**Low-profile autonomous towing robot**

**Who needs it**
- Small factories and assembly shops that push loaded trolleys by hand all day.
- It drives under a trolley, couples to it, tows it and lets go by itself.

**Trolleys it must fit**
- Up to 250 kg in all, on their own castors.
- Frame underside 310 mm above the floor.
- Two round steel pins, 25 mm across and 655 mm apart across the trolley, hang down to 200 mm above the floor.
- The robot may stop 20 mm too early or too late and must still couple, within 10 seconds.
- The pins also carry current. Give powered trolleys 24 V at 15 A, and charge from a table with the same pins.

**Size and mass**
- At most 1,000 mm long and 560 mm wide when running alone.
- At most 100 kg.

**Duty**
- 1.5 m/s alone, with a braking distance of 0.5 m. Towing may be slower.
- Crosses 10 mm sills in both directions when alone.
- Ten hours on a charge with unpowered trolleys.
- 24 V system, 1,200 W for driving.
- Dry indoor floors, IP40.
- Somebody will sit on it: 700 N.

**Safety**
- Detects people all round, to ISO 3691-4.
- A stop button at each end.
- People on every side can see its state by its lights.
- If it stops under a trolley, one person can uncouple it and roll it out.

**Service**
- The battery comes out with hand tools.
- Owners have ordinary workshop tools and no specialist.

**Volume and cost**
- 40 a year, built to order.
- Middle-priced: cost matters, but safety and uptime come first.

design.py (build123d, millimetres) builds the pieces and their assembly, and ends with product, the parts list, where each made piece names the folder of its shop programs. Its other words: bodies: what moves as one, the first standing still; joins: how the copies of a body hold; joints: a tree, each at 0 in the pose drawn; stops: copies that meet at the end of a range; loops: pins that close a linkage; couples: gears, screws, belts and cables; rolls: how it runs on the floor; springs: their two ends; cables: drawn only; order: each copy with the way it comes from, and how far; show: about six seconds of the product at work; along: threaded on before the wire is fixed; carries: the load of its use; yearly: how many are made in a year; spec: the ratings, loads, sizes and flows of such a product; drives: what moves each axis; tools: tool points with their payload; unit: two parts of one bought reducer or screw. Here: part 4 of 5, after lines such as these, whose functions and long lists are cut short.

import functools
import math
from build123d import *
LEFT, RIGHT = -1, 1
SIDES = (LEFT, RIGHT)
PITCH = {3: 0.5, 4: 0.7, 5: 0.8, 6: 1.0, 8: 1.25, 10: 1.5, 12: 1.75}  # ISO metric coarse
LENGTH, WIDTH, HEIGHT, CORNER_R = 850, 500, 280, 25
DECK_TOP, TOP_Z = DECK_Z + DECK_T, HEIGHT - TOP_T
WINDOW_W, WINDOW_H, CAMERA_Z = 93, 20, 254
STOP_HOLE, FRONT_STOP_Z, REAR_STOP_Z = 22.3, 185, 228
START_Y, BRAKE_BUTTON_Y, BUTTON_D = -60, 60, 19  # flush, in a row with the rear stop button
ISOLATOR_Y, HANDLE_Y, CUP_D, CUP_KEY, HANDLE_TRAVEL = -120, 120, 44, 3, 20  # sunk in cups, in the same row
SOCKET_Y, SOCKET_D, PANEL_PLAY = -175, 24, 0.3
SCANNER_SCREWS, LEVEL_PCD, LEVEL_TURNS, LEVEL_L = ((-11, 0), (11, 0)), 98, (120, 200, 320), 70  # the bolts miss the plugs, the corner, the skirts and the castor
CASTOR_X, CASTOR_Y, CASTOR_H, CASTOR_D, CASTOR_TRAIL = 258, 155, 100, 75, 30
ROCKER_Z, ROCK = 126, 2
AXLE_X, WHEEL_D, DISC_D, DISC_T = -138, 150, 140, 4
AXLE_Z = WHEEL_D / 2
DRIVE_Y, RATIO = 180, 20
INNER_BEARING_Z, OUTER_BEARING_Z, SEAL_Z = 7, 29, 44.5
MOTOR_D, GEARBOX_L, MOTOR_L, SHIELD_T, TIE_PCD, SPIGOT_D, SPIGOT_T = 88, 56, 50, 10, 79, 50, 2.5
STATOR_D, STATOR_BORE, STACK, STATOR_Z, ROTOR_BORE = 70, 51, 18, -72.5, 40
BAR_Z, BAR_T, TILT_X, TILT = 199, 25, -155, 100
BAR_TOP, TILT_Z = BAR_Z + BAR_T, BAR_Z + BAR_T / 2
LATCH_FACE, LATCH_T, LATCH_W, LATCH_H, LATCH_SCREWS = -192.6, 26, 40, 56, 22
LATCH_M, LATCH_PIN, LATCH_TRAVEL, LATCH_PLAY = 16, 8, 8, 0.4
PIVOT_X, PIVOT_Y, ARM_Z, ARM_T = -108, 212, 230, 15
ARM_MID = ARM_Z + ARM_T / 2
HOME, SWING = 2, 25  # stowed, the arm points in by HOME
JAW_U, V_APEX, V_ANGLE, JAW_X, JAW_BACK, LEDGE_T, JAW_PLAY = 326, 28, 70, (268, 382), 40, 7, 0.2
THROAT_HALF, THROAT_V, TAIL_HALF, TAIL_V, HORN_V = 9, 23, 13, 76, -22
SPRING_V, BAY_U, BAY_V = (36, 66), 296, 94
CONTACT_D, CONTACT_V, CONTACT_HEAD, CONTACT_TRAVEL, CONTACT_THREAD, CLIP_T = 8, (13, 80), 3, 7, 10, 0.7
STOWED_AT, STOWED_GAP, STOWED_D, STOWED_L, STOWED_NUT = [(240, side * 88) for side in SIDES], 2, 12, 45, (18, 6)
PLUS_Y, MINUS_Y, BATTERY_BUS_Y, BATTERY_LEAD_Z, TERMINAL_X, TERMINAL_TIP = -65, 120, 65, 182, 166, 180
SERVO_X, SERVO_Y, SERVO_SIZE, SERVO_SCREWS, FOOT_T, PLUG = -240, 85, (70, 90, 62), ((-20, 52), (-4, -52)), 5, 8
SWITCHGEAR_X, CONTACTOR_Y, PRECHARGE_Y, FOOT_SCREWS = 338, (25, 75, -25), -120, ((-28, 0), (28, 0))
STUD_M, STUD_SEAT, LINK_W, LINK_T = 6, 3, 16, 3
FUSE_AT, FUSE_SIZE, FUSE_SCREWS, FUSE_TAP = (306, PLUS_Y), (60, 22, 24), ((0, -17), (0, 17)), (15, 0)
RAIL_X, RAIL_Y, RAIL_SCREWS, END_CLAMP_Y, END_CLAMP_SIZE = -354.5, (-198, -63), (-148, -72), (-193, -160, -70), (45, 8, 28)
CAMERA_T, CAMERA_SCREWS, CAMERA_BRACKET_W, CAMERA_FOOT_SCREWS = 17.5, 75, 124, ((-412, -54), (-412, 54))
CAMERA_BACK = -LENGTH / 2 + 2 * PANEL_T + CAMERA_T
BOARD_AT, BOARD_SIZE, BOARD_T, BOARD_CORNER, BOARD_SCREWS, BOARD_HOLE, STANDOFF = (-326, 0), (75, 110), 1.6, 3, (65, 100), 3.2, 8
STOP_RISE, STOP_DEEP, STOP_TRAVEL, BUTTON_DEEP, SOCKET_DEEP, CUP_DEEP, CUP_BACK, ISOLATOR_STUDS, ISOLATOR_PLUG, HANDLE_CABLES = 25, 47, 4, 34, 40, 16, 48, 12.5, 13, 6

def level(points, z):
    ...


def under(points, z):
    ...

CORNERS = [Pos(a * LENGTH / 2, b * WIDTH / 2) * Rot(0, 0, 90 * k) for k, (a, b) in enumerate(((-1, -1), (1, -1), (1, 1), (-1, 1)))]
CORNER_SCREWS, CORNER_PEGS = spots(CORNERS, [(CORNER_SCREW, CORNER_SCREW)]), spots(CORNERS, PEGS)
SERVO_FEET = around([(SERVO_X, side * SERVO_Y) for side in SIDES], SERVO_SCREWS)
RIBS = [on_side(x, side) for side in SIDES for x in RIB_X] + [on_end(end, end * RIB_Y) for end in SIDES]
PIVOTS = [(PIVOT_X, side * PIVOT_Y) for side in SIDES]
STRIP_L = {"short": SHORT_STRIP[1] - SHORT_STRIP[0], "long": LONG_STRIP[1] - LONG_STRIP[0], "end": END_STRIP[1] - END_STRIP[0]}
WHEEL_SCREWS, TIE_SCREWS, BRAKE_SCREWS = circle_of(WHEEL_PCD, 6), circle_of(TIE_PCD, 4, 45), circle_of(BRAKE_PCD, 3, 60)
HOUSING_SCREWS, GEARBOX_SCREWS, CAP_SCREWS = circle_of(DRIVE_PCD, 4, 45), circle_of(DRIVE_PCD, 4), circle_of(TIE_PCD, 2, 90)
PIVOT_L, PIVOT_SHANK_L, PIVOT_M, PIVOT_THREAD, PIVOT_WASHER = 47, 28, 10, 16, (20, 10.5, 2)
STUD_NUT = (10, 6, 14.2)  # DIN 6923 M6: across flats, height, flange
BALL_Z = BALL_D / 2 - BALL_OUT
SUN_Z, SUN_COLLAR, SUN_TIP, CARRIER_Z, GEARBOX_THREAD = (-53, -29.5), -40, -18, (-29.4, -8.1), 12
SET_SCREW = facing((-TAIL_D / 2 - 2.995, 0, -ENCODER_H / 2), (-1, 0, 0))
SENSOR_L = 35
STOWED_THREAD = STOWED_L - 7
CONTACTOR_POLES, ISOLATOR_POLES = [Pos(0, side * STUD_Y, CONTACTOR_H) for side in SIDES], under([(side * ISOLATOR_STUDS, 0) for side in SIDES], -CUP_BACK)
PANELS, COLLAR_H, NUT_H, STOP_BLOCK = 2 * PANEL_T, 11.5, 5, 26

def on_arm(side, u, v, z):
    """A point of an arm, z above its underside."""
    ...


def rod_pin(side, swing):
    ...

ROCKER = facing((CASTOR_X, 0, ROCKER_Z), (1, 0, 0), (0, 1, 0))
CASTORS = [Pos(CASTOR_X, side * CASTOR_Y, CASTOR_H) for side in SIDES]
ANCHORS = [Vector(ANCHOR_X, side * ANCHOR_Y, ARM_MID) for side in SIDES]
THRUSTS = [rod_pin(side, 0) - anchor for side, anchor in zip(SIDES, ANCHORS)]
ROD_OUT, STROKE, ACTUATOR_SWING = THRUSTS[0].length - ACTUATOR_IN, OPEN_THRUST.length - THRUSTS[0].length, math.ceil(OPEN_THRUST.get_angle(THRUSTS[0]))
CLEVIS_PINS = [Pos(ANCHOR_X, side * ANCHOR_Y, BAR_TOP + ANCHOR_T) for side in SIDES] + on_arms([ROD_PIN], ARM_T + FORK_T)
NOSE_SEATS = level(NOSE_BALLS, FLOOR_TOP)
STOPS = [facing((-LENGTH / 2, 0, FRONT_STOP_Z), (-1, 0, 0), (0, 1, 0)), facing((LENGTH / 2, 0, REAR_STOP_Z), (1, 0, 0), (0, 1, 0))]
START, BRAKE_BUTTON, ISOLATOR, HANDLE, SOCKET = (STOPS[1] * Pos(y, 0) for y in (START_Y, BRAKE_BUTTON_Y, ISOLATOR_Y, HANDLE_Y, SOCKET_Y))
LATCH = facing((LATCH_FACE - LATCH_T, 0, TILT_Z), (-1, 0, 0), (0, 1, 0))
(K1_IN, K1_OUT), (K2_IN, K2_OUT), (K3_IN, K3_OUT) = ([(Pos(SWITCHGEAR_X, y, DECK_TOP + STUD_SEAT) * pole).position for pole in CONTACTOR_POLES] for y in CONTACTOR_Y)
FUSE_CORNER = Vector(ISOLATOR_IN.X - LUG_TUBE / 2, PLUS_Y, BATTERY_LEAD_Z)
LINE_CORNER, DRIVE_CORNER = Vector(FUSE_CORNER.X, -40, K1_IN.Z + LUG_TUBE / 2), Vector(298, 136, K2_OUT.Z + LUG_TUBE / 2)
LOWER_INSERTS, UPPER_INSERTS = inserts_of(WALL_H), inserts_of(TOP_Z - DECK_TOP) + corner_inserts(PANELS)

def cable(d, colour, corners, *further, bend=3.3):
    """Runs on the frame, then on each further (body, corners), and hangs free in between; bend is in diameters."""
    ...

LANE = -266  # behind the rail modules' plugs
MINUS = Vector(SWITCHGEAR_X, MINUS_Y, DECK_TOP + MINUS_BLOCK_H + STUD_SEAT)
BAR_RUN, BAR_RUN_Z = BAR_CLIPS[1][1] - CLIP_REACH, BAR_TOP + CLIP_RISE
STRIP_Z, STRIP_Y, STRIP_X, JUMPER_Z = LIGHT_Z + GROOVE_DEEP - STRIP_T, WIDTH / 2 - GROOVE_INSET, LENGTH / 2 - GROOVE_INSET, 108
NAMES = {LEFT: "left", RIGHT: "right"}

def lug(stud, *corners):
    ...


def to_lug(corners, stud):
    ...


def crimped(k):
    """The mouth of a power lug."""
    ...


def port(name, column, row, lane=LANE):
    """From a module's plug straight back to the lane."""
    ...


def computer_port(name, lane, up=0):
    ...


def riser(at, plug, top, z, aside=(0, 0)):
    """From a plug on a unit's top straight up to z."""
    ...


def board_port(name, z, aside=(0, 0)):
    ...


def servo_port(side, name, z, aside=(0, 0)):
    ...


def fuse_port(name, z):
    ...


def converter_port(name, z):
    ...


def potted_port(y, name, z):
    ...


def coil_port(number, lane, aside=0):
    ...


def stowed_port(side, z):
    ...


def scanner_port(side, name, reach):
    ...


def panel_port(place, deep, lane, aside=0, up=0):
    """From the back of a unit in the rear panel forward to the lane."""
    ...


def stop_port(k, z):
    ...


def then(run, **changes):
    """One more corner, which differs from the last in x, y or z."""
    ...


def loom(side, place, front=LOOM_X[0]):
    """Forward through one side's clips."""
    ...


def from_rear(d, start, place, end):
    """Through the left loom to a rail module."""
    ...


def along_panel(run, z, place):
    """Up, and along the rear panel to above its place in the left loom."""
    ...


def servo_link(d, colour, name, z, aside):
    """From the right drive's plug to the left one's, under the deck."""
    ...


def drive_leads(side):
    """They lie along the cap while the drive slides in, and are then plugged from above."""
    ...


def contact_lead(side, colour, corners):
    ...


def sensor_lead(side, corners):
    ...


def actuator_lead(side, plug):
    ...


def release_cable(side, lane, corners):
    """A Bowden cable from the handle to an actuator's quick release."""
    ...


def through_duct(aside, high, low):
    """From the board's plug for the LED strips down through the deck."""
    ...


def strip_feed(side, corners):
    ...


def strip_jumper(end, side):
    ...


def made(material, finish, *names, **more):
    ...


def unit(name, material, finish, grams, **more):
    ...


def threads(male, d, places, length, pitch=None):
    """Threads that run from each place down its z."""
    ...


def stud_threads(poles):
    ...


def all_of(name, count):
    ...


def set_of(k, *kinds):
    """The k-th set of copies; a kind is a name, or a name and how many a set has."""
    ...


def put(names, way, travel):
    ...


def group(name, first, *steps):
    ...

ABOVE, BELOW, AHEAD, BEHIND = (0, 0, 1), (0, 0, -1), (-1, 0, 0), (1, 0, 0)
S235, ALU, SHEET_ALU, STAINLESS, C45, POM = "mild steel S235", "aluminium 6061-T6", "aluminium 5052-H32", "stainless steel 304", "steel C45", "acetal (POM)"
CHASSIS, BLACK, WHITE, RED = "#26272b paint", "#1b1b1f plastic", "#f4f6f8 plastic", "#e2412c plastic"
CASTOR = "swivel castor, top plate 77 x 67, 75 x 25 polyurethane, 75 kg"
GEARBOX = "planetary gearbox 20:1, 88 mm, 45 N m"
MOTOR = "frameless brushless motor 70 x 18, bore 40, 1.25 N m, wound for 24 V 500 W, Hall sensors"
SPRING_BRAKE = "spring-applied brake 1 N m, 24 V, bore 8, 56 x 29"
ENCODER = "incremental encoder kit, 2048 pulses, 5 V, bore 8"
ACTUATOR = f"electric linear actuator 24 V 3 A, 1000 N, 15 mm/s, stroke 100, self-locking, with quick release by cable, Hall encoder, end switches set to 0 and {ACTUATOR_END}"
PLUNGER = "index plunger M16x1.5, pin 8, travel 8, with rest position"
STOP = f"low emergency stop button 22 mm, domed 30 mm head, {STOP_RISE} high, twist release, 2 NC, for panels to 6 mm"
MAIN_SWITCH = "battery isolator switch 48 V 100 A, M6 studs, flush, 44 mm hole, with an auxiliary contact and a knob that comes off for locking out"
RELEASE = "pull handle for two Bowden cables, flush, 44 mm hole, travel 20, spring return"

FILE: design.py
START_BUTTON, RELEASE_BUTTON = "start button 19 mm, 24 V, 1 NO", "momentary push button 19 mm, spring return, 24 V, 1 NO + 1 NC"
CHARGE_SOCKET = "two-pole charging socket 24 mm, 24 V 25 A, with a pilot contact"
TYRE = "press-on tyre 150 x 31 for a rim of 126, polyurethane 92 Shore A vulcanised on a steel band"
NOSE_BALL = "ball castor 22, flange 62 with 3 screws, steel ball, 130 kg"
STEREO_CAMERA = "stereo depth camera, USB 3, 5 V 3 W"
# Screws in metal go in with medium threadlocker, unless a locknut holds them; those of the acrylic covers go in dry.
STANDARD = {
    "ISO4762 M3x6": ("Encoder screw", "Board screw"), "ISO4762 M3x40": ("Brake screw",), "ISO4762 M4x10": ("Cap screw",), "ISO4762 M4x12": ("Floor unit screw", "Deck unit screw"),
    "ISO4762 M5x10": ("Scanner screw",), "ISO4762 M5x25": ("Gearbox screw",), "ISO4762 M5x70": ("Tie screw",), "ISO4762 M6x35": ("Fork screw",),
    "ISO4762 M8x20": ("Housing screw",), "ISO4762 M8x25": ("Deck screw",), "ISO4762 M8x45": ("Anchor screw",),
    "ISO7380 M3x6": ("Skirt screw",), "ISO7380 M4x8": ("Terminal screw", "Rail screw", "Camera screw", "Nose ball screw"), "ISO7380 M4x10": ("Cover screw", "Clip screw", "Camera bracket screw", "Sensor bracket screw"),
    "ISO7380 M4x12": ("Lower corner screw", "Panel screw"), "ISO7380 M5x12": ("Loom screw",), "ISO7380 M6x12": ("Strap screw", "Stay screw"), "ISO7380 M6x16": ("Drive plate screw",), "ISO7380 M8x16": ("Castor bolt",), "ISO7380 M8x20": ("Post foot screw",),
    "ISO10642 M4x14": ("Jaw screw",), "ISO10642 M4x16": ("Top screw",), "ISO10642 M4x20": ("Light plate screw", "Upper corner screw"), "ISO10642 M5x10": ("Wheel screw",), "ISO10642 M8x25": ("Block screw",),
    "ISO7040 M6": ("Fork nut",), "ISO7040 M8": ("Castor nut",), "ISO7040 M10": ("Pivot nut",), "ISO4035 M8x1": ("Sensor nut",), "ISO4035 M12x1": ("Stowed sensor nut",), "ISO7089 M10": ("Pivot washer",), "ISO2338 6x16": ("Anchor dowel",),
    "CLINCH M4": ("Floor nut",), "CLINCH M6": ("Wall nut",), "INSERT M4x8": ("Lower corner insert", "Upper corner insert"), "DIN6799 6": ("Contact clip", "Pin clip"), "ISO4026 M3x3": ("Encoder set screw",),
    "ISO4026 M5x8": ("Hinge screw",), f"ISO4017 M6x{LEVEL_L}": ("Levelling bolt",), "ISO4032 M6": ("Levelling nut", "Bracket nut"),
    "BEARING 6005": ("Wheel bearing inner ring", "Wheel bearing outer ring"), "BEARING 6001": ("Motor bearing inner ring", "Motor bearing outer ring"),
}


def moving(k):
    name = NAMES[SIDES[k]]
    return {
        f"{name} wheel": set_of(k, "Wheel hub", ("Wheel bearing inner ring", 2), "Bearing spacer", "Hub circlip", "Gearbox output", "Output key", "Wheel rim", "Tyre band", "Tyre", ("Wheel screw", 6), "Wheel disc"),
        f"{name} rotor": set_of(k, "Rotor shaft", "Magnet ring", ("Motor bearing inner ring", 2), "Input key", "Brake key", "Gearbox input", "Brake disc", "Encoder hub", "Encoder set screw"),
        f"{name} castor": set_of(k, "Castor fork"),
        f"{name} castor wheel": set_of(k, "Castor wheel"),
        f"{name} nose ball": set_of(k, "Nose ball"),
        f"{name} arm": [f"{name.title()} arm-1", f"{name.title()} jaw-1", *set_of(k, ("Arm bush", 2), ("Jaw screw", 4), "Contact spring", "Contact sensor", "Sensor nut", "Contact cover", ("Cover screw", 2), ("Fork plate", 2), ("Fork screw", 2), ("Fork nut", 2)),
                        *set_of(k + 2, "Clevis pin", "Pin clip"), *set_of(k + 1, ("Cable clip", 2), ("Clip screw", 2))],
        f"{name} contact": set_of(k, "Contact shaft", "Contact clip", "Contact terminal", "Terminal screw"),
        f"{name} actuator": set_of(k, "Actuator case", "Actuator motor"),
        f"{name} rod": set_of(k, "Actuator rod"),
    }


def joint(name, kind, on, at, axis, **more):
    return {"name": name, "type": kind, "on": on, "moves": name, "at": list(at), "axis": list(axis), **more}


def inward(side):
    return on_arm(side, 0, 1, 0) - on_arm(side, 0, 0, 0)


def side_joints(k):
    side, name = SIDES[k], NAMES[SIDES[k]]
    return [
        joint(f"{name} wheel", "hinge", "frame", (AXLE_X, side * (DRIVE_Y + OUTER_BEARING_Z), AXLE_Z), (0, -1, 0)),
        joint(f"{name} rotor", "hinge", "frame", (AXLE_X, side * (DRIVE_Y + STATOR_Z), AXLE_Z), (0, -1, 0)),
        joint(f"{name} castor", "hinge", "rocker", CASTORS[k].position, ABOVE),
        joint(f"{name} castor wheel", "hinge", f"{name} castor", (CASTOR_X + CASTOR_TRAIL, side * CASTOR_Y, CASTOR_D / 2), (0, -1, 0)),
        joint(f"{name} nose ball", "hinge", "frame", Vector(NOSE_SEATS[k]) + Vector(0, 0, BALL_Z), (0, -1, 0)),  # it rolls every way
        joint(f"{name} arm", "hinge", "bar", (*PIVOTS[k], ARM_MID), (0, 0, side), range=[0, SWING]),
        joint(f"{name} actuator", "hinge", "bar", ANCHORS[k], (0, 0, side), range=[0, ACTUATOR_SWING]),
        joint(f"{name} rod", "slide", f"{name} actuator", rod_pin(side, 0), THRUSTS[k].normalized(), range=[0, round(STROKE, 1) - 0.1]),
        joint(f"{name} contact", "slide", f"{name} arm", on_arm(side, JAW_U, THROAT_V, ARM_T / 2), inward(side), range=[0, CONTACT_TRAVEL]),
    ]


def side_joins(k):
    jaw_arm = f"{NAMES[SIDES[k]].title()} arm-1"
    pressed = [("Tyre band", "Wheel rim"), ("Hub seal", "Bearing housing"), ("Motor grommet", "End shield")]
    seated = [("Wheel bearing inner ring", "Wheel hub"), ("Motor bearing inner ring", "Rotor shaft")]
    return ([[*set_of(k, *pair), "press"] for pair in pressed] + [[race, *set_of(k, shaft), "press"] for kind, shaft in seated for race in set_of(k, (kind, 2))]
            + [[*set_of(k, *pair), "glue"] for pair in (("Stator", "Motor housing"), ("Magnet ring", "Rotor shaft"))]
            + [[*set_of(k, *pair), "snap"] for pair in (("Wheel disc", "Wheel rim"), ("Hub circlip", "Wheel hub"), ("Bore circlip", "Bearing housing"), ("Grommet", "Bay wall"))]
            + [[*set_of(k, "Rocker circlip"), "Rocker pin-1", "snap"]]
            + [[*set_of(k, "Hinge bush", "Hinge block"), "press"], [*set_of(k, "Rocker bush"), "Rocker sleeve-1", "press"], [*set_of(k, "Anchor dowel"), "Cross bar-1", "press"]]
            + [[bush, jaw_arm, "press"] for bush in set_of(k, ("Arm bush", 2))]
            + [[clinch, *set_of(k, wall), "press"] for clinch, wall in zip(set_of(k, ("Wall nut", 4)), ("Bay wall", "Bay wall", "Front wall", "Front wall"))]
            + [[*set_of(k, plate), "Floor-1", "weld"] for plate in ("Front wall", "Bay wall", "Rear web", "Rocker cheek")]
            + [[*set_of(k, plate), f"Bulkhead-{n}", "weld"] for plate, n in (("Front wall", 1), ("Bay wall", 2), ("Bay wall", 3), ("Rear web", 3))]
            + [[*set_of(k, "Rear web"), cheek, "weld"] for cheek in all_of("Rocker cheek", 2)]
            + [[*set_of(k, kind), "Light plate-1", "glue"] for kind in ("Waist band", "Short LED strip", "Long LED strip", "End LED strip")]
            + [[*set_of(k, "Side panel", "Side liner"), "glue"], [*set_of(k, "Batten"), "Top plate-1", "glue"], [*set_of(k, "Strap pad"), "Battery strap-1", "glue"]])


def drive_steps(k):
    out, back = (0, SIDES[k], 0), (0, -SIDES[k], 0)

    def bearing(kind, n):
        return set_of(2 * k + n, f"{kind} bearing inner ring", f"{kind} bearing outer ring")

    rotor, motor, gearbox, drive = (f"{NAMES[SIDES[k]]} {what}" for what in ("rotor", "motor", "gearbox", "drive"))
    return [
        group(rotor, set_of(k, "Rotor shaft"), put(set_of(k, "Magnet ring"), back, 80), put(bearing("Motor", 0), out, 40), put(bearing("Motor", 1), back, 60), put(set_of(k, "Input key"), BEHIND, 10)),
        group(motor, set_of(k, "Motor housing"), put(set_of(k, "Stator", "Windings", "Hall board"), back, 50), put(f"@{rotor}", back, 90),
              put(set_of(k, "Preload washer"), back, 55), put(set_of(k, "End shield"), back, 60), put(set_of(k, "Motor grommet"), back, 15)),
        group(gearbox, set_of(k, "Gearbox case", "Gearbox input", "Gearbox output"), put(set_of(k, "Output key"), AHEAD, 10), put(f"@{motor}", back, 30), put(set_of(k, ("Tie screw", 4)), back, 75),
              put(set_of(k, "Brake key"), BEHIND, 10), put(set_of(k, "Brake body", "Brake armature", "Brake disc"), back, 50), put(set_of(k, "Encoder plate"), back, 20), put(set_of(k, ("Brake screw", 3)), back, 45),
              put(set_of(k, "Encoder case", "Encoder hub"), back, 20), put(set_of(k, ("Encoder screw", 2)), back, 12), put(set_of(k, "Encoder set screw"), BEHIND, 15),
              put(set_of(k, "Motor cap"), back, 50), put(set_of(k, ("Cap screw", 2)), back, 15)),
        group(drive, set_of(k, "Bearing housing"), put(bearing("Wheel", 0), out, 50), put(set_of(k, "Bearing spacer"), out, 40), put(bearing("Wheel", 1), out, 30), put(set_of(k, "Bore circlip"), out, 15),
              put(set_of(k, "Hub seal"), out, 12), put(set_of(k, "Wheel hub"), out, 55), put(set_of(k, "Hub circlip"), back, 12), put(f"@{gearbox}", back, 45), put(set_of(k, ("Gearbox screw", 4)), out, 30),
              put(set_of(k, "Drive plate"), out, 45), put(set_of(k, ("Housing screw", 4)), out, 25)),
        put(f"@{drive}", out, 240), put(set_of(k, ("Drive plate screw", 4)), out, 20),
    ]


def wheel_steps(k):
    out, wheel = (0, SIDES[k], 0), f"{NAMES[SIDES[k]]} wheel"
    return [
        group(wheel, set_of(k, "Wheel rim"), put(set_of(k, "Tyre band", "Tyre"), out, 40)),
        put(f"@{wheel}", out, 45), put(set_of(k, ("Wheel screw", 6)), out, 15), put(set_of(k, "Wheel disc"), out, 15),
    ]


def wall_steps(k):
    """The clinch nuts are pressed into the flat plates."""
    return [group(f"{wall.lower()} {k + 1}", set_of(k, wall), put(set_of(2 * k + n, ("Wall nut", 2)), (0, -SIDES[k], 0), 10)) for n, wall in enumerate(("Bay wall", "Front wall"))]


def arm_steps(k):
    name, v = NAMES[SIDES[k]], inward(SIDES[k])
    return [
        group(f"{name} jaw", f"{name.title()} jaw-1", put(set_of(k, "Contact spring"), ABOVE, 20), put(set_of(k, "Contact shaft"), -v, 115), put(set_of(k, "Contact clip"), ABOVE, 20),
              put(set_of(k, "Contact terminal"), v, 10), put(set_of(k, "Terminal screw"), v, 12)),
        group(f"{name} arm", f"{name.title()} arm-1", put(set_of(2 * k, "Arm bush"), BELOW, 10), put(set_of(2 * k + 1, "Arm bush"), ABOVE, 10), put(f"@{name} jaw", ABOVE, 25), put(set_of(k, ("Jaw screw", 4)), ABOVE, 20),
              put(set_of(k, "Contact sensor"), v, 30), put(set_of(k, "Sensor nut"), v, 12), put(set_of(k, "Contact cover"), ABOVE, 10), put(set_of(k, ("Cover screw", 2)), ABOVE, 15),
              put(set_of(k + 1, ("Cable clip", 2)), BELOW, 15), put(set_of(k + 1, ("Clip screw", 2)), BELOW, 15)),
    ]


def coupling_steps(k):
    pins = [set_of(n, "Clevis pin")[0] for n in (k, k + 2)]
    return [put(set_of(k, "Pivot base"), ABOVE, 10), put(set_of(2 * k, "Thrust washer"), ABOVE, 10), put(f"@{NAMES[SIDES[k]]} arm", ABOVE, 40), put(set_of(2 * k + 1, "Thrust washer"), ABOVE, 10),
            put(set_of(k, "Pivot cap"), ABOVE, 10), put(set_of(k, "Pivot shim"), ABOVE, 10), put(set_of(k, "Arm pivot"), ABOVE, 80), put(set_of(k, "Pivot washer"), BELOW, 25), put(set_of(k, "Pivot nut"), BELOW, 25),
            put(set_of(k, "Actuator case", "Actuator motor", "Actuator rod"), BEHIND, 25),
            put(set_of(2 * k + 1, "Fork plate"), ABOVE, 10), put(set_of(k, ("Fork screw", 2)), ABOVE, 40), put(set_of(2 * k, "Fork plate"), BELOW, 15), put(set_of(k, ("Fork nut", 2)), BELOW, 15), put(pins, ABOVE, 35),
            *[put(set_of(n, "Pin clip"), -Plane(CLEVIS_PINS[n]).x_dir, 14) for n in (k, k + 2)]]


def corner_steps(kind, places):
    """Each corner takes its inserts, which are melted in."""
    return [group(f"{kind.lower()} {k + 1}", f"{kind}-{k + 1}", *[put(insert, Plane(corner * place).z_dir, 12) for insert, place in zip(set_of(k, (f"{kind} insert", len(places))), places)]) for k, corner in enumerate(CORNERS)]


def panel_screws(*ends):
    """The screws that come from one side: each corner has two for each of its faces."""
    return [f"Panel screw-{4 * k + n + 1}" for k, first in ends for n in (first, first + 2)]


ON_RAIL = ["Safety controller-1", "Speed monitor-1", "Arm relay-1", "Network switch-1", *all_of("End clamp", len(END_CLAMP_Y))]
WHEEL_RPM = 1500 * 60 / (math.pi * WHEEL_D)  # 1.5 m/s
TOW = 750  # N: the coupling's proof load, near twice the 400 with which a trolley of 250 kg pushes when the spring brakes alone stop it

product = {
    "name": "Low-profile autonomous towing robot",
    "yearly": 40,
    "pieces": {
        **made(S235, CHASSIS, "Floor", "Front wall", "Bay wall", "Bulkhead", "Rear web", "Rocker cheek", "Skirt rib", "Nose spacer", "Rocker beam", "Rocker sleeve", "Drive plate"),
        **made(S235, "zinc steel", "Encoder plate", "Fork plate", "Battery strap", "Camera bracket", "Panel stay", "Scanner bracket", "Sensor bracket"),
        **made(ALU, "aluminium", "Post", "Bearing housing", "Motor housing", "Cross bar", "Hinge block", "Latch block", "Actuator anchor", "Left arm", "Right arm", "Top bush", "Light plate bush"),
        **made(C45, "bright steel", "Wheel hub", "Rotor shaft"),
        **made(C45, "blackened steel", "Rocker pin", "Bearing spacer", "End shield", "Hinge pin"),
        **made("PA12", BLACK, "Upper corner", "Lower corner", "Wheel disc", "Motor cap"),
        **made(SHEET_ALU, "#1b1b1f paint", "Left front skirt", "Left rear skirt", "Right front skirt", "Right rear skirt", "End skirt"),
        **made("acrylic", RED, "Side panel", "Front panel", "Rear panel"),
        **made("acrylic", WHITE, "Side liner", "Front liner", "Rear liner", "Light plate", "Waist band"),
        **made(POM, BLACK, "Left jaw", "Right jaw", "Contact cover", "Thrust washer"),
        **made("acrylic", "#16161c gloss plastic", "Top plate", "Batten", "Keel"),
        **made(ALU, "#f4f6f8 paint", "Deck"),
        **made(ALU, "black anodised aluminium", "Wheel rim"),
        **made(STAINLESS, "stainless steel", "Contact spring"),
        **made("structural steel S355", "zinc steel", "Pivot base", "Pivot cap"),
        **made("alloy steel 42CrMo4", "nickel", "Arm pivot", threads=threads(True, PIVOT_M, [(0, 0, PIVOT_THREAD - PIVOT_L)], PIVOT_THREAD)),
        **made("brass C360", "silver", "Contact shaft"),
        **made("copper", "tin", "Contactor link"),
        **made("rubber EPDM", "black rubber", "Battery pad"),
        **made("foam", "black rubber", "Strap pad"),
        **made("FR4", "green", "Coupling board"),
        **{name: {"bought": size, **({"finish": "zinc steel"} if size.startswith("ISO") else {})} for size, names in STANDARD.items() for name in names},
        "Rocker bush": unit("flanged plain bush 16 x 18 x 12, flange 24, plastic", "filled pa6 with solid lubricant", "dark grey plastic", 1.2),
        "Hinge bush": unit("flanged plain bush 12 x 14 x 15, flange 20, plastic", "filled pa6 with solid lubricant", "dark grey plastic", 1.1),
        "Arm bush": unit("flanged plain bush 16 x 18 x 6, flange 24, plastic", "filled pa6 with solid lubricant", "dark grey plastic", 0.7),
        "Pivot shim": unit("shim ring 16 x 22 x 0.3, steel, DIN 988", "steel strip, cold rolled", "steel", 0.42),
        "Rocker circlip": unit("shaft circlip DIN 471 16 x 1, groove 15.2 x 1.1", "spring steel", "blackened spring steel", 0.8, flexible=True),
        "Hub circlip": unit("shaft circlip DIN 471 25 x 1.2, groove 23.9 x 1.3", "spring steel", "blackened spring steel", 1.8, flexible=True),
        "Bore circlip": unit("bore circlip DIN 472 47 x 1.75, groove 49.5 x 1.85", "spring steel", "blackened spring steel", 6.5, flexible=True),
        "Hub seal": unit("rotary shaft seal 30 x 47 x 7, type A, nbr", "rubber", "black rubber", 16),
        "Output key": unit("parallel key DIN6885 A 5 x 5 x 25, steel C45", C45, "bright steel", 4.7),
        "Input key": unit("parallel key DIN6885 A 3 x 3 x 16, steel C45", C45, "bright steel", 1.1),
        "Brake key": unit("parallel key DIN6885 A 2 x 2 x 8, steel C45", C45, "bright steel", 0.2),
        "Clevis pin": unit("grooved clevis pin 8 x 30 for a DIN 6799 clip, zinc-plated", "free-cutting steel", "zinc steel", 15),
        "Standoff": unit("male-female hexagon standoff M3 x 8 + 6, 5.5 across flats, brass", "brass", "brass", 1.8, threads=threads(True, 3, [(0, 0, -0.75)], 5.25) + threads(False, 3, [(0, 0, STANDOFF)], 6)),
        "Cable clip": unit("nylon P-clip 10 mm, 10 wide, M4, black", "pa6", "black plastic", 0.9, flexible=True),
        "Loom clip": unit("nylon P-clip 22 mm, 12 wide, M5, black", "pa6", "black plastic", 2, flexible=True),
        "Grommet": unit("nylon snap-in grommet for a 12 mm hole, 3 mm panel", "pa6", "black plastic", 0.4),
        "Motor grommet": unit("oval rubber push-in grommet for a 20 x 8 slot, 9 deep, opening 16 x 4", "rubber", "black rubber", 1.3),
        "Preload washer": unit("bowed spring washer 22.4 x 27.4 x 0.3 for a 6001 bearing, 3 high when free", "spring steel", "blackened spring steel", 0.5, flexible=True),
        "Contact terminal": unit("crimp cable lug M4 for 4 mm2, insulated", "copper, tinned", "tin", 1.7),
        "Latch body": unit(PLUNGER, "zinc steel", "zinc steel", 35, threads=threads(True, LATCH_M, [(0, 0, -1)], LATCH_T - 1, 1.5)),
        "Latch plunger": unit(PLUNGER, "steel pin, blackened, with a pa6 knob", "black", 35),
        "Castor plate": unit(CASTOR, "zinc steel", "zinc steel", 153),
        "Castor fork": unit(CASTOR, "zinc steel", "zinc steel", 194),
        "Castor wheel": unit(CASTOR, "rubber", "grey", 87),
        "Nose ball housing": unit(NOSE_BALL, "zinc steel", "zinc steel", 154.6),
        "Nose ball": unit(NOSE_BALL, "bearing steel", "chrome", 43.5),
        "Tyre band": unit(TYRE, S235, "blackened steel", 198),
        "Tyre": unit(TYRE, "polyurethane rubber", "black rubber", 163),
        "Gearbox case": unit(GEARBOX, "steel", "blackened steel", 1750, threads=threads(False, 5, level(GEARBOX_SCREWS, 0) + under(TIE_SCREWS, -GEARBOX_L), GEARBOX_THREAD)),
        "Gearbox input": unit(GEARBOX, "steel", "bright steel", 45),
        "Gearbox output": unit(GEARBOX, "steel", "bright steel", 520),
        "Stator": unit(MOTOR, "laminated silicon steel", "steel", 161),
        "Windings": unit(MOTOR, "copper, potted", "copper", 110),
        "Hall board": unit(MOTOR, "glass-epoxy board", "green", 3),
        "Magnet ring": unit(MOTOR, "steel ring with neodymium magnets", "nickel", 113),
        "Brake body": unit(SPRING_BRAKE, S235, "zinc steel", 254),
        "Brake armature": unit(SPRING_BRAKE, S235, "nitrided grey steel", 51),
        "Brake disc": unit(SPRING_BRAKE, "steel hub, aluminium disc with linings", "black linings", 25),
        "Encoder case": unit(ENCODER, "pa6", "black plastic", 14),
        "Encoder hub": unit(ENCODER, "aluminium", "aluminium", 2, threads=threads(False, 3, [SET_SCREW], 3)),
        "Actuator case": unit(ACTUATOR, "aluminium and zinc", "aluminium", 500),
        "Actuator motor": unit(ACTUATOR, "steel", "black paint", 300),
        "Actuator rod": unit(ACTUATOR, "stainless steel", "chrome", 277),
        "Contact sensor": unit("inductive proximity sensor M8x1, 4 mm, PNP, 24 V", "nickel-plated brass", "nickel", 12, threads=threads(True, 8, [(0, 0, SENSOR_L)], SENSOR_L, 1)),
        "Stowed sensor": unit("inductive safety sensor M12x1 x 45, not flush, 8 mm on steel and 2.6 assured on aluminium, two OSSD outputs, PL d, 24 V", "nickel-plated brass", "nickel", 25,
                              threads=threads(True, STOWED_D, [(0, 0, STOWED_THREAD)], STOWED_THREAD, 1)),
        "Battery": unit("LiFePO4 battery 24 V 120 Ah, 100 A, with protection board, thermistors and CAN", "cells in an abs case", "#30343a plastic", 25000),
        "Servo drive": unit("brushless servo drive 24 V, 25 A, 50 A peak, CAN, separate logic supply, safe torque off, brake output, feedback output", "aluminium", "#3b4a5c paint", 450),
        "Contactor": unit("sealed DC contactor 100 A, M6 studs, coil 24 V 3 W, with mirror contact", "pa6", "black plastic", 200, threads=stud_threads(CONTACTOR_POLES)),
        "Power lug": unit("bare ring terminal 16 mm2, M6", "copper, tinned", "tin", 4.9),
        "Stud nut": unit("serrated flange nut M6, class 8, zinc plated, DIN 6923", "steel, class 8", "zinc steel", 3.8, threads=threads(False, STUD_M, [(0, 0, STUD_NUT[1])], STUD_NUT[1])),
        "Minus block": unit("insulated junction stud M8, 150 A", "pa6", "black plastic", 90),
        "Main fuse": unit("fuse holder with bolt-down fuse 32 V 80 A", "pa6", "#3a3d42 plastic", 70),
        "Precharge relay": unit("precharge module 24 V: relay with a 10 ohm 25 W resistor", "pa6", "black plastic", 60),
        "Charging diode": unit("ideal diode module 32 V 30 A with a 25 A fuse", "aluminium", "aluminium", 60),
        "Isolator": unit(MAIN_SWITCH, "pa6", "black plastic", 160, threads=threads(True, CUP_D, [(0, 0, 0.5 - PANELS)], CUP_DEEP, 1.5) + stud_threads(ISOLATOR_POLES)),
        "Isolator knob": unit(MAIN_SWITCH, "pa6", "black plastic", 12),
        "Isolator nut": unit(MAIN_SWITCH, "pa6", "black plastic", 3, threads=threads(False, CUP_D, [(0, 0, -PANELS)], NUT_H, 1.5)),
        "Release cup": unit(RELEASE, "pa6", "black plastic", 55, threads=threads(True, CUP_D, [(0, 0, 0.5 - PANELS)], CUP_DEEP, 1.5)),
        "Release handle": unit(RELEASE, "steel", "blackened steel", 20),
        "Release nut": unit(RELEASE, "pa6", "black plastic", 3, threads=threads(False, CUP_D, [(0, 0, -PANELS)], NUT_H, 1.5)),
        "Scanner": unit("safety laser scanner 275 degrees, 24 V 4 W, PL d, switched fields, range data by Ethernet, 80 x 80", "aluminium", "#5a5a68 paint", 650, threads=threads(False, 5, under(SCANNER_SCREWS, 0), 10)),
        "Computer": unit("fanless embedded computer 24 V 15 W with wireless LAN and two CAN ports", "aluminium", "#3b3f45 paint", 650),
        "Rail": unit("top-hat rail EN 60715, 35 x 7.5, 135 long", "zinc steel", "zinc steel", 45),
        "End clamp": unit("end clamp for DIN rail, 8 wide", "pa6", "grey plastic", 9),
        "Safety controller": unit("modular safety controller 24 V 5 W, PL e, safe outputs of 2 A, Ethernet, for DIN rail, 46 x 125 x 86", "pa6", "yellow plastic", 280),
        "Speed monitor": unit("safe speed and direction module for two axes, fed by the safety controller's back plane, 18 x 125 x 86", "pa6", "yellow plastic", 120),
        "Arm relay": unit("electronic safety relay 24 V 10 A, PL d, soft start, for DIN rail, 18 x 125 x 86", "pa6", "yellow plastic", 130),
        "Fuse block": unit("fuse distribution block 32 V with two feeds and a minus bar, fuses of 25, 10, 5 and 2 A", "pa6", "grey plastic", 110),
        "Converter": unit("DC-DC converter 24 V to 24 V 100 W, regulated, chassis mount, 85 x 61 x 28", "aluminium", "aluminium", 250),
        "Network switch": unit("Ethernet switch, 5 ports, 24 V 3 W, for DIN rail, 25 x 100 x 86", "pa6", "#3b4a5c plastic", 130),
        "Camera": unit(STEREO_CAMERA, "aluminium", "#26262b paint", 75, threads=threads(False, 4, under([(side * CAMERA_SCREWS / 2, 0) for side in SIDES], 0), 8)),
        "Camera lens": unit(STEREO_CAMERA, "glass", "#4b5566 gloss plastic", 0.3),
        **{f"{kind.title()} LED strip": unit(f"RGB LED strip 24 V, 8 wide, {long} long, {long * 0.007:.1f} W", "flexible board in silicone", "white plastic", round(long * 0.03)) for kind, long in STRIP_L.items()},
        "Stop body": unit(STOP, "pa6", "black plastic", 14, threads=threads(True, 22, [(0, 0, -0.5)], 15, 1.5)),
        "Stop head": unit(STOP, "pa6", RED, 9),
        "Stop nut": unit(STOP, "pa6", "grey plastic", 3, threads=threads(False, 22, [(0, 0, -PANELS)], NUT_H, 1.5)),
        "Stop contacts": unit(STOP, "pa6", "grey plastic", 24),
        **{button: unit(kind, "stainless steel", "black", 22, threads=threads(True, BUTTON_D, [(0, 0, -0.5)], 15, 1)) for button, kind in (("Start button", START_BUTTON), ("Brake button", RELEASE_BUTTON))},
        **{ring_nut: unit(kind, "brass", "nickel", 5, threads=threads(False, BUTTON_D, [(0, 0, -PANELS)], NUT_H, 1)) for ring_nut, kind in (("Start button nut", START_BUTTON), ("Brake button nut", RELEASE_BUTTON))},
        "Charging socket": unit(CHARGE_SOCKET, "pa6", "black plastic", 35, threads=threads(True, SOCKET_D, [(0, 0, -0.5)], 17, 1)),
        "Socket nut": unit(CHARGE_SOCKET, "pa6", "black plastic", 3, threads=threads(False, SOCKET_D, [(0, 0, -PANELS)], NUT_H, 1)),
    },

    "bodies": {
        "frame": [],
        "rocker": ["Rocker beam-1", "Rocker sleeve-1", *set_of(0, ("Rocker bush", 2), ("Castor plate", 2), ("Castor bolt", 8), ("Castor nut", 8))],
        "bar": ["Cross bar-1", "Actuator anchor-1", *set_of(0, *[(kind, 2) for kind in ("Hinge pin", "Hinge screw", "Anchor dowel", "Anchor screw", "Pivot base", "Pivot cap", "Pivot shim", "Arm pivot", "Pivot washer", "Pivot nut", "Clevis pin", "Pin clip")]),
                *set_of(0, ("Thrust washer", 4), ("Cable clip", 2), ("Clip screw", 2))],
        **moving(0), **moving(1),
        "latch": ["Latch plunger-1"],
        "isolator": ["Isolator knob-1"],
        "release": ["Release handle-1"],
        "front stop": ["Stop head-1"],
        "rear stop": ["Stop head-2"],
        "top plate": ["Top plate-1", "Keel-1", *all_of("Batten", 2)],
        **{f"top screw {n}": [f"Top screw-{n}"] for n in range(1, 5)},
    },
    "joins": [
        *side_joins(0), *side_joins(1),
        *[[plate, "Floor-1", "weld"] for plate in all_of("Bulkhead", 3) + all_of("Skirt rib", len(RIBS)) + all_of("Nose spacer", 2)],
        *[[clinch, "Floor-1", "press"] for clinch in all_of("Floor nut", len(SERVO_FEET))],
        ["Rocker sleeve-1", "Rocker beam-1", "weld"],
        ["Battery pad-1", "Floor-1", "glue"],
        ["Keel-1", "Top plate-1", "glue"],
        *[[f"{end} panel-1", f"{end} liner-1", "glue"] for end in ("Front", "Rear")],
        # The inserts are melted in, and their knurls hold them
        *[[insert, f"{kind}-{k + 1}", "press"] for kind, count in (("Lower corner", 2), ("Upper corner", 6)) for k in range(4) for insert in set_of(k, (f"{kind} insert", count))],
        *[[module, "Rail-1", "snap"] for module in ON_RAIL],
    ],
    "joints": [
        joint("rocker", "hinge", "frame", ROCKER.position, BEHIND, range=[-ROCK, ROCK]),  # it swings only where the floor is uneven
        *[joint(f"top screw {n + 1}", "screw", "frame", (x, y, HEIGHT), ABOVE, pitch=PITCH[4], range=[0, 24 * 360], comes_out=True) for n, (x, y) in enumerate(CORNER_SCREWS)],
        joint("top plate", "slide", "frame", (0, 0, TOP_Z), ABOVE, range=[0, 520], loose=True, after={f"top screw {n}": 24 * 360 for n in range(1, 5)}),
        # The plunger locks the bar both down, in its tongue, and raised, in the anchor's nose. Pulled out, it is turned a quarter to rest
        joint("latch", "slide", "frame", LATCH.position, AHEAD, range=[0, LATCH_TRAVEL], holds_by=["Latch body-1", "Latch plunger-1"]),
        {**joint("tilt", "hinge", "frame", (TILT_X, 0, TILT_Z), (0, -1, 0), range=[0, TILT], after={"latch": LATCH_TRAVEL, "top plate": 520}, holds_by=["Latch plunger-1", "Cross bar-1"]), "moves": "bar"},
        *side_joints(0), *side_joints(1),
        joint("isolator", "hinge", "frame", ISOLATOR.position, BEHIND, range=[0, 90], holds_by=["Isolator-1", "Isolator knob-1"]),
        # Pulled, the handle declutches both actuators, and the arms fold in by hand or under the trolley's pins, without current
        joint("release", "slide", "frame", HANDLE.position, BEHIND, range=[0, HANDLE_TRAVEL], holds_by=["Release cup-1", "Release handle-1"]),
        # Pressed in, a stop button latches, and is turned to let go
        *[joint(f"{end} stop", "slide", "frame", place.position, -Plane(place).z_dir, range=[0, STOP_TRAVEL], holds_by=set_of(k, "Stop body", "Stop head")) for k, (end, place) in enumerate(zip(("front", "rear"), STOPS))],
    ],
    "stops": [
        {"joint": "rocker", "at": ROCK, "between": ["Rocker beam-1", "Rear web-1"]},
        {"joint": "rocker", "at": -ROCK, "between": ["Rocker beam-1", "Rear web-2"]},
        *[{"joint": "tilt", "at": at, "between": ["Cross bar-1", "Hinge block-1"]} for at in (0, TILT)],
        *[{"joint": f"{name} contact", "at": at, "between": [f"{stop}-{k + 1}", f"{name.title()} jaw-1"]} for k, name in enumerate(NAMES.values()) for at, stop in ((0, "Contact clip"), (CONTACT_TRAVEL, "Contact shaft"))],
    ],
    "loops": [{"between": [f"{name} rod", f"{name} arm"], "at": list(rod_pin(side, 0)), "axis": list(ABOVE)} for side, name in NAMES.items()],
    "couples": [{"follows": f"{name} rotor", "drive": f"{name} wheel", "ratio": RATIO, "between": set_of(k, "Gearbox input", "Gearbox output"), "unit": True} for k, name in enumerate(NAMES.values())],
    "springs": [{"copy": f"Contact spring-{k + 1}", "from": [f"{name} contact", list(on_arm(side, JAW_U, SPRING_V[0] + CLIP_T, ARM_T / 2))], "to": [f"{name} arm", list(on_arm(side, JAW_U, SPRING_V[1], ARM_T / 2))]}
                for k, (side, name) in enumerate(NAMES.items())],
    # It steers by the difference between its two wheels' speeds
    "rolls": {"along": list(AHEAD), "wheels": [[f"{name} {wheel}", f"{tyre}-{k + 1}"] for k, name in enumerate(NAMES.values()) for wheel, tyre in (("wheel", "Tyre"), ("castor wheel", "Castor wheel"))]},
    "drives": [
        *[{"joint": f"{name} wheel", "by": set_of(k, "Stator", "Magnet ring"), "rated": 23, "peak": 40, "speed": round(6 * WHEEL_RPM), "brake": True} for k, name in enumerate(NAMES.values())],
        # The actuators have no brake: their screws lock themselves
        *[{"joint": f"{name} rod", "by": set_of(k, "Actuator case", "Actuator rod"), "rated": 1000, "peak": 1150, "speed": 15, "brake": True} for k, name in enumerate(NAMES.values())],
    ],
    # Its rated load is a trolley of 250 kg, which stands on its own castors, so the jaws carry pull and no weight
    "tools": [{"on": f"{name.title()} jaw-1", "at": list(on_arm(side, JAW_U, 6, ARM_T / 2)), "payload_kg": 0} for side, name in NAMES.items()],
    "carries": [{"on": ["Left jaw-1", "Right jaw-1"], "newtons": TOW, "way": list(way)} for way in (AHEAD, BEHIND)],
    "spec": {"size": [LENGTH + 2 * STOP_RISE, WIDTH, HEIGHT], "grams": 75000, "volts": 24, "watts": 1200, "ip": 40},
    # Rails:
    #   Battery, 24 V, 100 A: battery, 80 A fuse, isolator, line stud of contactor 1; it returns by the minus block. 16 mm2.
    #     The isolator cuts off every load, from battery and charging socket alike; its auxiliary contact drops contactor 3, so that no charging table feeds back.
    #   Switched, 24 V, 48 A: contactor 1, the copper link, contactor 2, then both servo drives (16 mm2, looped through) and, by a 10 A fuse and the arm relay, the coupling board's bridges.
    #     Contactor 1 closes first, the precharge relay fills the drives through 10 ohm (2.6 A), and contactor 2 closes half a second later.
    #   Auxiliary, 24 V, 32 A: fuse block, 10 mm2, ahead of the contactors. It feeds the dock (25 A), the converter (5 A) and the coupling board's logic (2 A).
    #   Dock, 24 V, 20 A: its fuse, contactor 3, the right jaw's contact, and back from the left jaw's. 4 mm2.
    #   Charging, 24 V, 20 A: socket, diode and its fuse, output stud of the main fuse, on the battery's side of the isolator. 4 mm2. The diode keeps the open socket dead.
    #   Logic, 24 V regulated, 4 A, with a common minus: converter to computer, network switch, both servo drives' logic and brake outputs, and the safety controller,
    #     which supplies the scanners, the stowed sensors, the speed monitor, the three contactors' coils (0.4 A) and the brakes' release (0.9 A).
    #   5 V: the coupling board's regulator for its logic and the Hall encoders; the servo drives' for the wheel encoders; the computer's for the camera.
    # Each wheel's three phases (orange, 4 mm2 each), Hall sensors (grey), brake (red) and encoder (green) go to its servo drive, which the computer commands by CAN.
    # Each drive passes its encoder's and its Hall sensors' signals on to the speed monitor, which compares the two.
    # Each actuator's motor and Hall encoder go to a bridge of the coupling board, which limits at 3.5 A and reports its current and faults, by a plug of 10 A (J2, J3).
    # The contact sensors go to the board's inputs (J4, J5) and on to the safety controller.
    # The board also switches the LED strips (J7) and the minus of contactor 3's coil (J8), and hangs on the computer's second CAN port (J6), as the battery's protection board does.
    # That coil's plus (J10) is a safe output that only a stop button cuts, so the trolley keeps its supply while the arm relay is open.
    # The scanners send their ranges to the computer through the network switch. Their fields leave out the rays that run along the flanks, under the deck.
    # Both stop buttons, both scanners, both stowed sensors and the brake button go to the safety controller in two channels; the start button and the socket's pilot contact in one.
    # It allows 1.5 m/s, with the fields of the bare body, only while both stowed sensors are on. An arm that is out, a broken lead or a lost supply gives 0.3 m/s and fields as wide as a trolley.
    # It picks the fields by speed and direction, masks the trolley's legs while both contact sensors are on, and bars driving while plugged in.
    # A tripped field opens the arm relay and ramps the wheels down, at 2.5 m/s2 alone (0.45 m) or 0.6 m/s2 coupled (0.08 m, 200 N, within the tyres' grip both ways).
    # At standstill, or after 0.7 s, it sets safe torque off and the brakes close. All three contactors stay in, and the encoders keep counting.
    # A stop button does the same and then drops contactors 1, 2 and 3. The actuators stand locked without current.
    # To be pushed, the robot has its brakes opened by a safe output, past the drives and through diodes in their plugs, with the torque off and only while the brake button is held.
    # Letting go, either stop button or more than 0.3 m/s closes them. The computer parks the robot with a tenth of the charge left for this.
    # There is no fan: the drives' heat goes into the floor, and that of computer and converter into the deck.
    "cables": [
        # battery and switched rails
        cable(8, "red", [(TERMINAL_TIP, PLUS_Y, BATTERY_LEAD_Z), (FUSE_AT[0] - FUSE_SIZE[0] / 2, PLUS_Y, BATTERY_LEAD_Z)]),
        cable(8, "red", [(FUSE_AT[0] + FUSE_SIZE[0] / 2, PLUS_Y, BATTERY_LEAD_Z), FUSE_CORNER, crimped(2)]),
        cable(8, "red", [crimped(3), LINE_CORNER, crimped(0)]),
        cable(8, "red", [crimped(1), DRIVE_CORNER, (280, 186, 196)] + loom(RIGHT, 0, -222) + servo_port(RIGHT, "plus", 200, (0, 9))[::-1]),
        cable(8, "black", to_lug([(TERMINAL_TIP, MINUS_Y, BATTERY_LEAD_Z)], MINUS)),
        cable(8, "black", lug(MINUS, (285, 160, 184)) + loom(RIGHT, 1, -215) + servo_port(RIGHT, "minus", 196, (0, 9))[::-1]),
        servo_link(8, "red", "plus", 126, (0, -9)), servo_link(8, "black", "minus", 126, (0, -9)),
        cable(3, "red", lug(K2_IN, (358, 50, 236), (364, 20, 222), (364, -50, 224), (338, -100, 224)) + potted_port(PRECHARGE_Y, "in", 224)[::-1]),
        cable(3, "red", lug(K2_OUT, (362, 74, 236), (368, 20, 214), (363, -50, 212), (356, -90, 214)) + potted_port(PRECHARGE_Y, "out", 214)[::-1]),
        cable(4, "red", lug(K2_OUT, (344, 125, 244)) + fuse_port("switched", 244)[::-1]),
        from_rear(5, along_panel(fuse_port("bridges", 268), 268, 3), 3, port("relay", 0, 0)),
        cable(5, "grey", port("relay", 0, 4, -246) + [(-246, -48, 228)] + board_port("J1", 216, (0, -2))[::-1]),
        # auxiliary, dock and charging rails
        cable(6.5, "red", lug(K1_IN, (312, 30, 240), (312, 110, 246)) + fuse_port("line", 246)[::-1]),
        cable(5, "black", lug(MINUS, (364, 136, 200), (368, 146, 234)) + fuse_port("minus", 234)[::-1]),
        cable(5, "red", to_lug(fuse_port("dock", 250) + [(356, 0, 250), (356, -30, 246)], K3_IN)),
        contact_lead(RIGHT, "red", lug(K3_OUT, (302, 0, 226), (284, 70, 212), (268, 186, 204)) + loom(RIGHT, 6, -214)),
        contact_lead(LEFT, "black", lug(MINUS, (305, 100, 200), (280, -160, 202)) + loom(LEFT, 4, -214)),
        cable(5, "red", panel_port(SOCKET, SOCKET_DEEP, 372, -4.5) + potted_port(SOCKET_Y, "in", REAR_STOP_Z)[::-1]),
        cable(5, "red", potted_port(SOCKET_Y, "out", 232) + riser(FUSE_AT, FUSE_TAP, DECK_TOP + FUSE_SIZE[2] + PLUG, 232)[::-1]),
        cable(5, "black", to_lug(then(panel_port(SOCKET, SOCKET_DEEP, 366, 4.5), z=190) + [(382, -140, 178), (382, 104, 178)], MINUS)),
        cable(5, "grey", fuse_port("converter", 238) + loom(RIGHT, 5, -200) + [(-218, 214, 230)] + converter_port("in", 230)[::-1]),
        cable(4, "grey", fuse_port("board", 252) + loom(RIGHT, 4, -208) + [(-236, 130, 216), (-330, 0, 224)] + board_port("J1", 224, (0, 8))[::-1]),
        # logic rail
        cable(4, "grey", converter_port("computer", 228) + then(computer_port("supply", -305), z=228)[::-1]),
        cable(4, "grey", converter_port("safety", 244) + [(-310, -25, 244), (LANE, -66, 242)] + port("safety", 2, 4)[::-1]),
        cable(4, "grey", converter_port("switch", 250) + [(-304, -20, 250), (-254, -66, 250), (-254, -150, 250)] + port("switch", 0, 4, -254)[::-1]),
        cable(4, "grey", converter_port("servos", 224) + servo_port(RIGHT, "logic", 224, (3, 0))[::-1]),
        servo_link(4, "grey", "logic", 122, (-4, 0)),
        *drive_leads(LEFT), *drive_leads(RIGHT),
        # buses
        cable(5, "blue", then(computer_port("network", -302), z=232) + [(-302, -44, 232), (-260, -70, 228)] + port("switch", 1, 3, -260)[::-1]),
        cable(5, "blue", port("switch", 1, 4) + port("safety", 1, 4)[::-1]),
        cable(5, "blue", scanner_port(LEFT, "network", 28) + [(-254, -138, 112), (-254, -138, 200)] + port("switch", 0, 1, -254)[::-1]),
        from_rear(5, scanner_port(RIGHT, "network", 28) + [(321, 90, 112), (321, 55, 146), (321, -110, 146), (250, -146, 146), (250, -146, 194)], 5, port("switch", 0, 2)),
        cable(4, "purple", computer_port("board", -306, -2.5) + [(-312, 40, 200)] + board_port("J6", 200)[::-1]),
        cable(4, "purple", [(TERMINAL_TIP, BATTERY_BUS_Y, BATTERY_LEAD_Z), (222, BATTERY_BUS_Y, BATTERY_LEAD_Z), (222, 112, 192), (250, 150, 194)] + loom(RIGHT, 2, -204) + [(-280, 130, 208)] + computer_port("board", -296, 2.5)[::-1]),
        cable(4, "purple", computer_port("servos", -304) + servo_port(RIGHT, "bus", 186, (4, 0))[::-1]),
        servo_link(4, "purple", "bus", 112, (0, 0)),
        cable(4, "black", [(CAMERA_BACK + PLUG, 0, CAMERA_Z), (-375, 0, CAMERA_Z)] + then(computer_port("camera", -308), z=226)[::-1]),
        # safety circuit
        cable(4, "yellow", port("safety", 3, 0, SERVO_X) + servo_port(LEFT, "stop", 140, (4, 0))[::-1]),
        cable(4, "yellow", then(port("safety", 3, 1, -229), z=142) + [(-229, 40, 142)] + servo_port(RIGHT, "stop", 142)[::-1]),
        cable(4.5, "green", port("speed", 0, 0, -248) + servo_port(LEFT, "feedback", 150, (4, 0))[::-1]),
        cable(4.5, "green", then(port("speed", 0, 1, -224), z=152) + [(-224, 60, 152)] + servo_port(RIGHT, "feedback", 152)[::-1]),
        from_rear(3, coil_port(1, 272) + [(266, -172, 192)], 7, port("safety", 1, 0)),
        from_rear(3, coil_port(2, 266) + [(260, -168, 192)], 6, port("safety", 1, 1)),
        from_rear(3, potted_port(PRECHARGE_Y, "coil", 212) + [(290, PRECHARGE_Y, 212), (254, -166, 204)], 12, port("safety", 1, 2)),
        cable(3, "yellow", port("safety", 0, 4, -272) + port("relay", 0, 2, -272)[::-1]),
        cable(3, "red", port("safety", 3, 5, -262) + [(-262, -66, 257), (-325, -45, 257)] + board_port("J10", 240)[::-1]),
        cable(3, "grey", coil_port(3, 258, 3) + [(258, 20, 202), (258, 176, 198)] + loom(RIGHT, 3, -212) + [(-250, 125, 210)] + board_port("J8", 210)[::-1]),
        cable(3, "grey", then(coil_port(3, 302, -3), z=REAR_STOP_Z + ISOLATOR_PLUG) + panel_port(ISOLATOR, CUP_BACK + PLUG, 302, 0, ISOLATOR_PLUG)[::-1]),
        cable(3, "red", port("safety", 2, 2, -216) + servo_port(LEFT, "brake", 180, (-3, -3))[::-1]),
        servo_link(3, "red", "brake", 152, (-3, -3)),
        cable(4.5, "yellow", stop_port(0, 222) + [(-330, -58, 222), (LANE, -66, 214)] + port("safety", 3, 2)[::-1]),
        from_rear(4.5, along_panel(stop_port(1, 264), 264, 1), 1, port("safety", 0, 2)),
        from_rear(3, along_panel(panel_port(START, BUTTON_DEEP, 380), 253, 0), 0, port("safety", 0, 3)),
        from_rear(3, along_panel(panel_port(BRAKE_BUTTON, BUTTON_DEEP, 380), 259, 11), 11, port("safety", 2, 0)),
        from_rear(4, stowed_port(LEFT, 168) + [(240, -135, 168), (250, -165, 180)], 9, port("safety", 2, 1)),
        from_rear(4, stowed_port(RIGHT, 168) + [(228, 40, 168), (228, -125, 168), (244, -165, 186)], 10, port("safety", 2, 3)),
        from_rear(3, panel_port(SOCKET, SOCKET_DEEP, 330, 0, 6), 13, port("safety", 1, 3)),
        cable(4.5, "yellow", scanner_port(LEFT, "safety", 20) + then(port("safety", 0, 0), z=108)[::-1]),
        from_rear(4.5, scanner_port(RIGHT, "safety", 22) + [(321, 100, 116), (321, 60, 153), (321, -110, 153), (262, -156, 153), (262, -156, 192)], 8, port("safety", 0, 1)),
        cable(3, "grey", board_port("J4", 226, (0, -2)) + [(-272, -60, 228)] + port("safety", 3, 3, -272)[::-1]),
        cable(3, "grey", board_port("J5", 242, (0, -2)) + [(-295, -22, 244), (-272, -66, 242)] + port("safety", 3, 4, -272)[::-1]),
        # arms
        actuator_lead(LEFT, "J2"), actuator_lead(RIGHT, "J3"),
        sensor_lead(LEFT, board_port("J4", 254, (0, 2)) + [(-225, 3 - BAR_RUN, 244)]),
        sensor_lead(RIGHT, board_port("J5", 254, (0, 2)) + [(-225, BAR_RUN - 3, 244)]),
        release_cable(LEFT, 292, [(292, -160, 222)] + loom(LEFT, 2, -228)), release_cable(RIGHT, 312, loom(RIGHT, 7, -228)),
        # lights
        cable(4.5, "white", through_duct(-4.6, 205, 116) + [(-STRIP_X, 0, JUMPER_Z), (-STRIP_X, 0, STRIP_Z)]),
        strip_feed(LEFT, then(through_duct(0, 205, 146), y=-118)), strip_feed(RIGHT, through_duct(4.6, 205, 146)), strip_jumper(-1, LEFT), strip_jumper(-1, RIGHT), strip_jumper(1, LEFT),
    ],
    "order": [
        {"put": ["Floor-1"]}, put(all_of("Floor nut", len(SERVO_FEET)), BELOW, 10), *wall_steps(0), *wall_steps(1),
        put(all_of("Bulkhead", 3), ABOVE, 20), *[put(f"@{wall} {n}", ABOVE, 110) for wall in ("front wall", "bay wall") for n in (1, 2)],
        put(all_of("Rear web", 2) + all_of("Skirt rib", len(RIBS)), ABOVE, 110), put(all_of("Rocker cheek", 2), ABOVE, 90), put(all_of("Nose spacer", 2), ABOVE, 10),
        *[put(set_of(k, "Grommet"), (0, side, 0), 15) for k, side in enumerate(SIDES)],
        group("rocker", "Rocker beam-1", put("Rocker sleeve-1", BEHIND, 110), put("Rocker bush-1", AHEAD, 15), put("Rocker bush-2", BEHIND, 15),
              *[put(set_of(k, "Castor plate", "Castor fork", "Castor wheel"), BELOW, 20) for k in (0, 1)], put(all_of("Castor bolt", 8), BELOW, 18), put(all_of("Castor nut", 8), ABOVE, 20)),
        put("@rocker", ABOVE, 150), put("Rocker pin-1", BEHIND, 130), put("Rocker circlip-1", AHEAD, 8), put("Rocker circlip-2", BEHIND, 8),
        *[put(set_of(k, "Nose ball housing", "Nose ball"), BELOW, 25) for k in (0, 1)], put(all_of("Nose ball screw", 6), BELOW, 15),
        put(all_of("Levelling bolt", 6), BELOW, LEVEL_L + 5), put(all_of("Levelling nut", 6), ABOVE, 30),
        *[group(f"scanner {k + 1}", set_of(k, "Scanner bracket"), put(set_of(k, "Scanner"), ABOVE, 10), put(set_of(k, ("Scanner screw", 2)), BELOW, 15)) for k in (0, 1)],
        put("@scanner 1", ABOVE, 100), put("@scanner 2", ABOVE, 100), put(all_of("Bracket nut", 6), ABOVE, 20),  # the outer nuts are set later, with the scanners running and the skirts off
        put(all_of("Post", 4), ABOVE, 100), put(all_of("Post foot screw", 4), BELOW, 25), put("Battery pad-1", ABOVE, 100),
        *corner_steps("Lower corner", LOWER_INSERTS), *[put(f"@lower corner {n}", ABOVE, 20) for n in range(1, 5)], put(all_of("Lower corner screw", 4), BELOW, 15),
        group("light", "Light plate-1", put(set_of(0, ("Short LED strip", 2), ("Long LED strip", 2), ("End LED strip", 2)), BELOW, 10), put(all_of("Waist band", 2), ABOVE, 15)),
        put("@light", ABOVE, 45), put(all_of("Light plate bush", 4), ABOVE, 15), put(all_of("Light plate screw", 4), ABOVE, 25),
        *corner_steps("Upper corner", UPPER_INSERTS),
        *[group(f"hinge block {k + 1}", set_of(k, "Hinge block"), put(set_of(k, "Hinge bush"), (0, -side, 0), 20)) for k, side in enumerate(SIDES)],
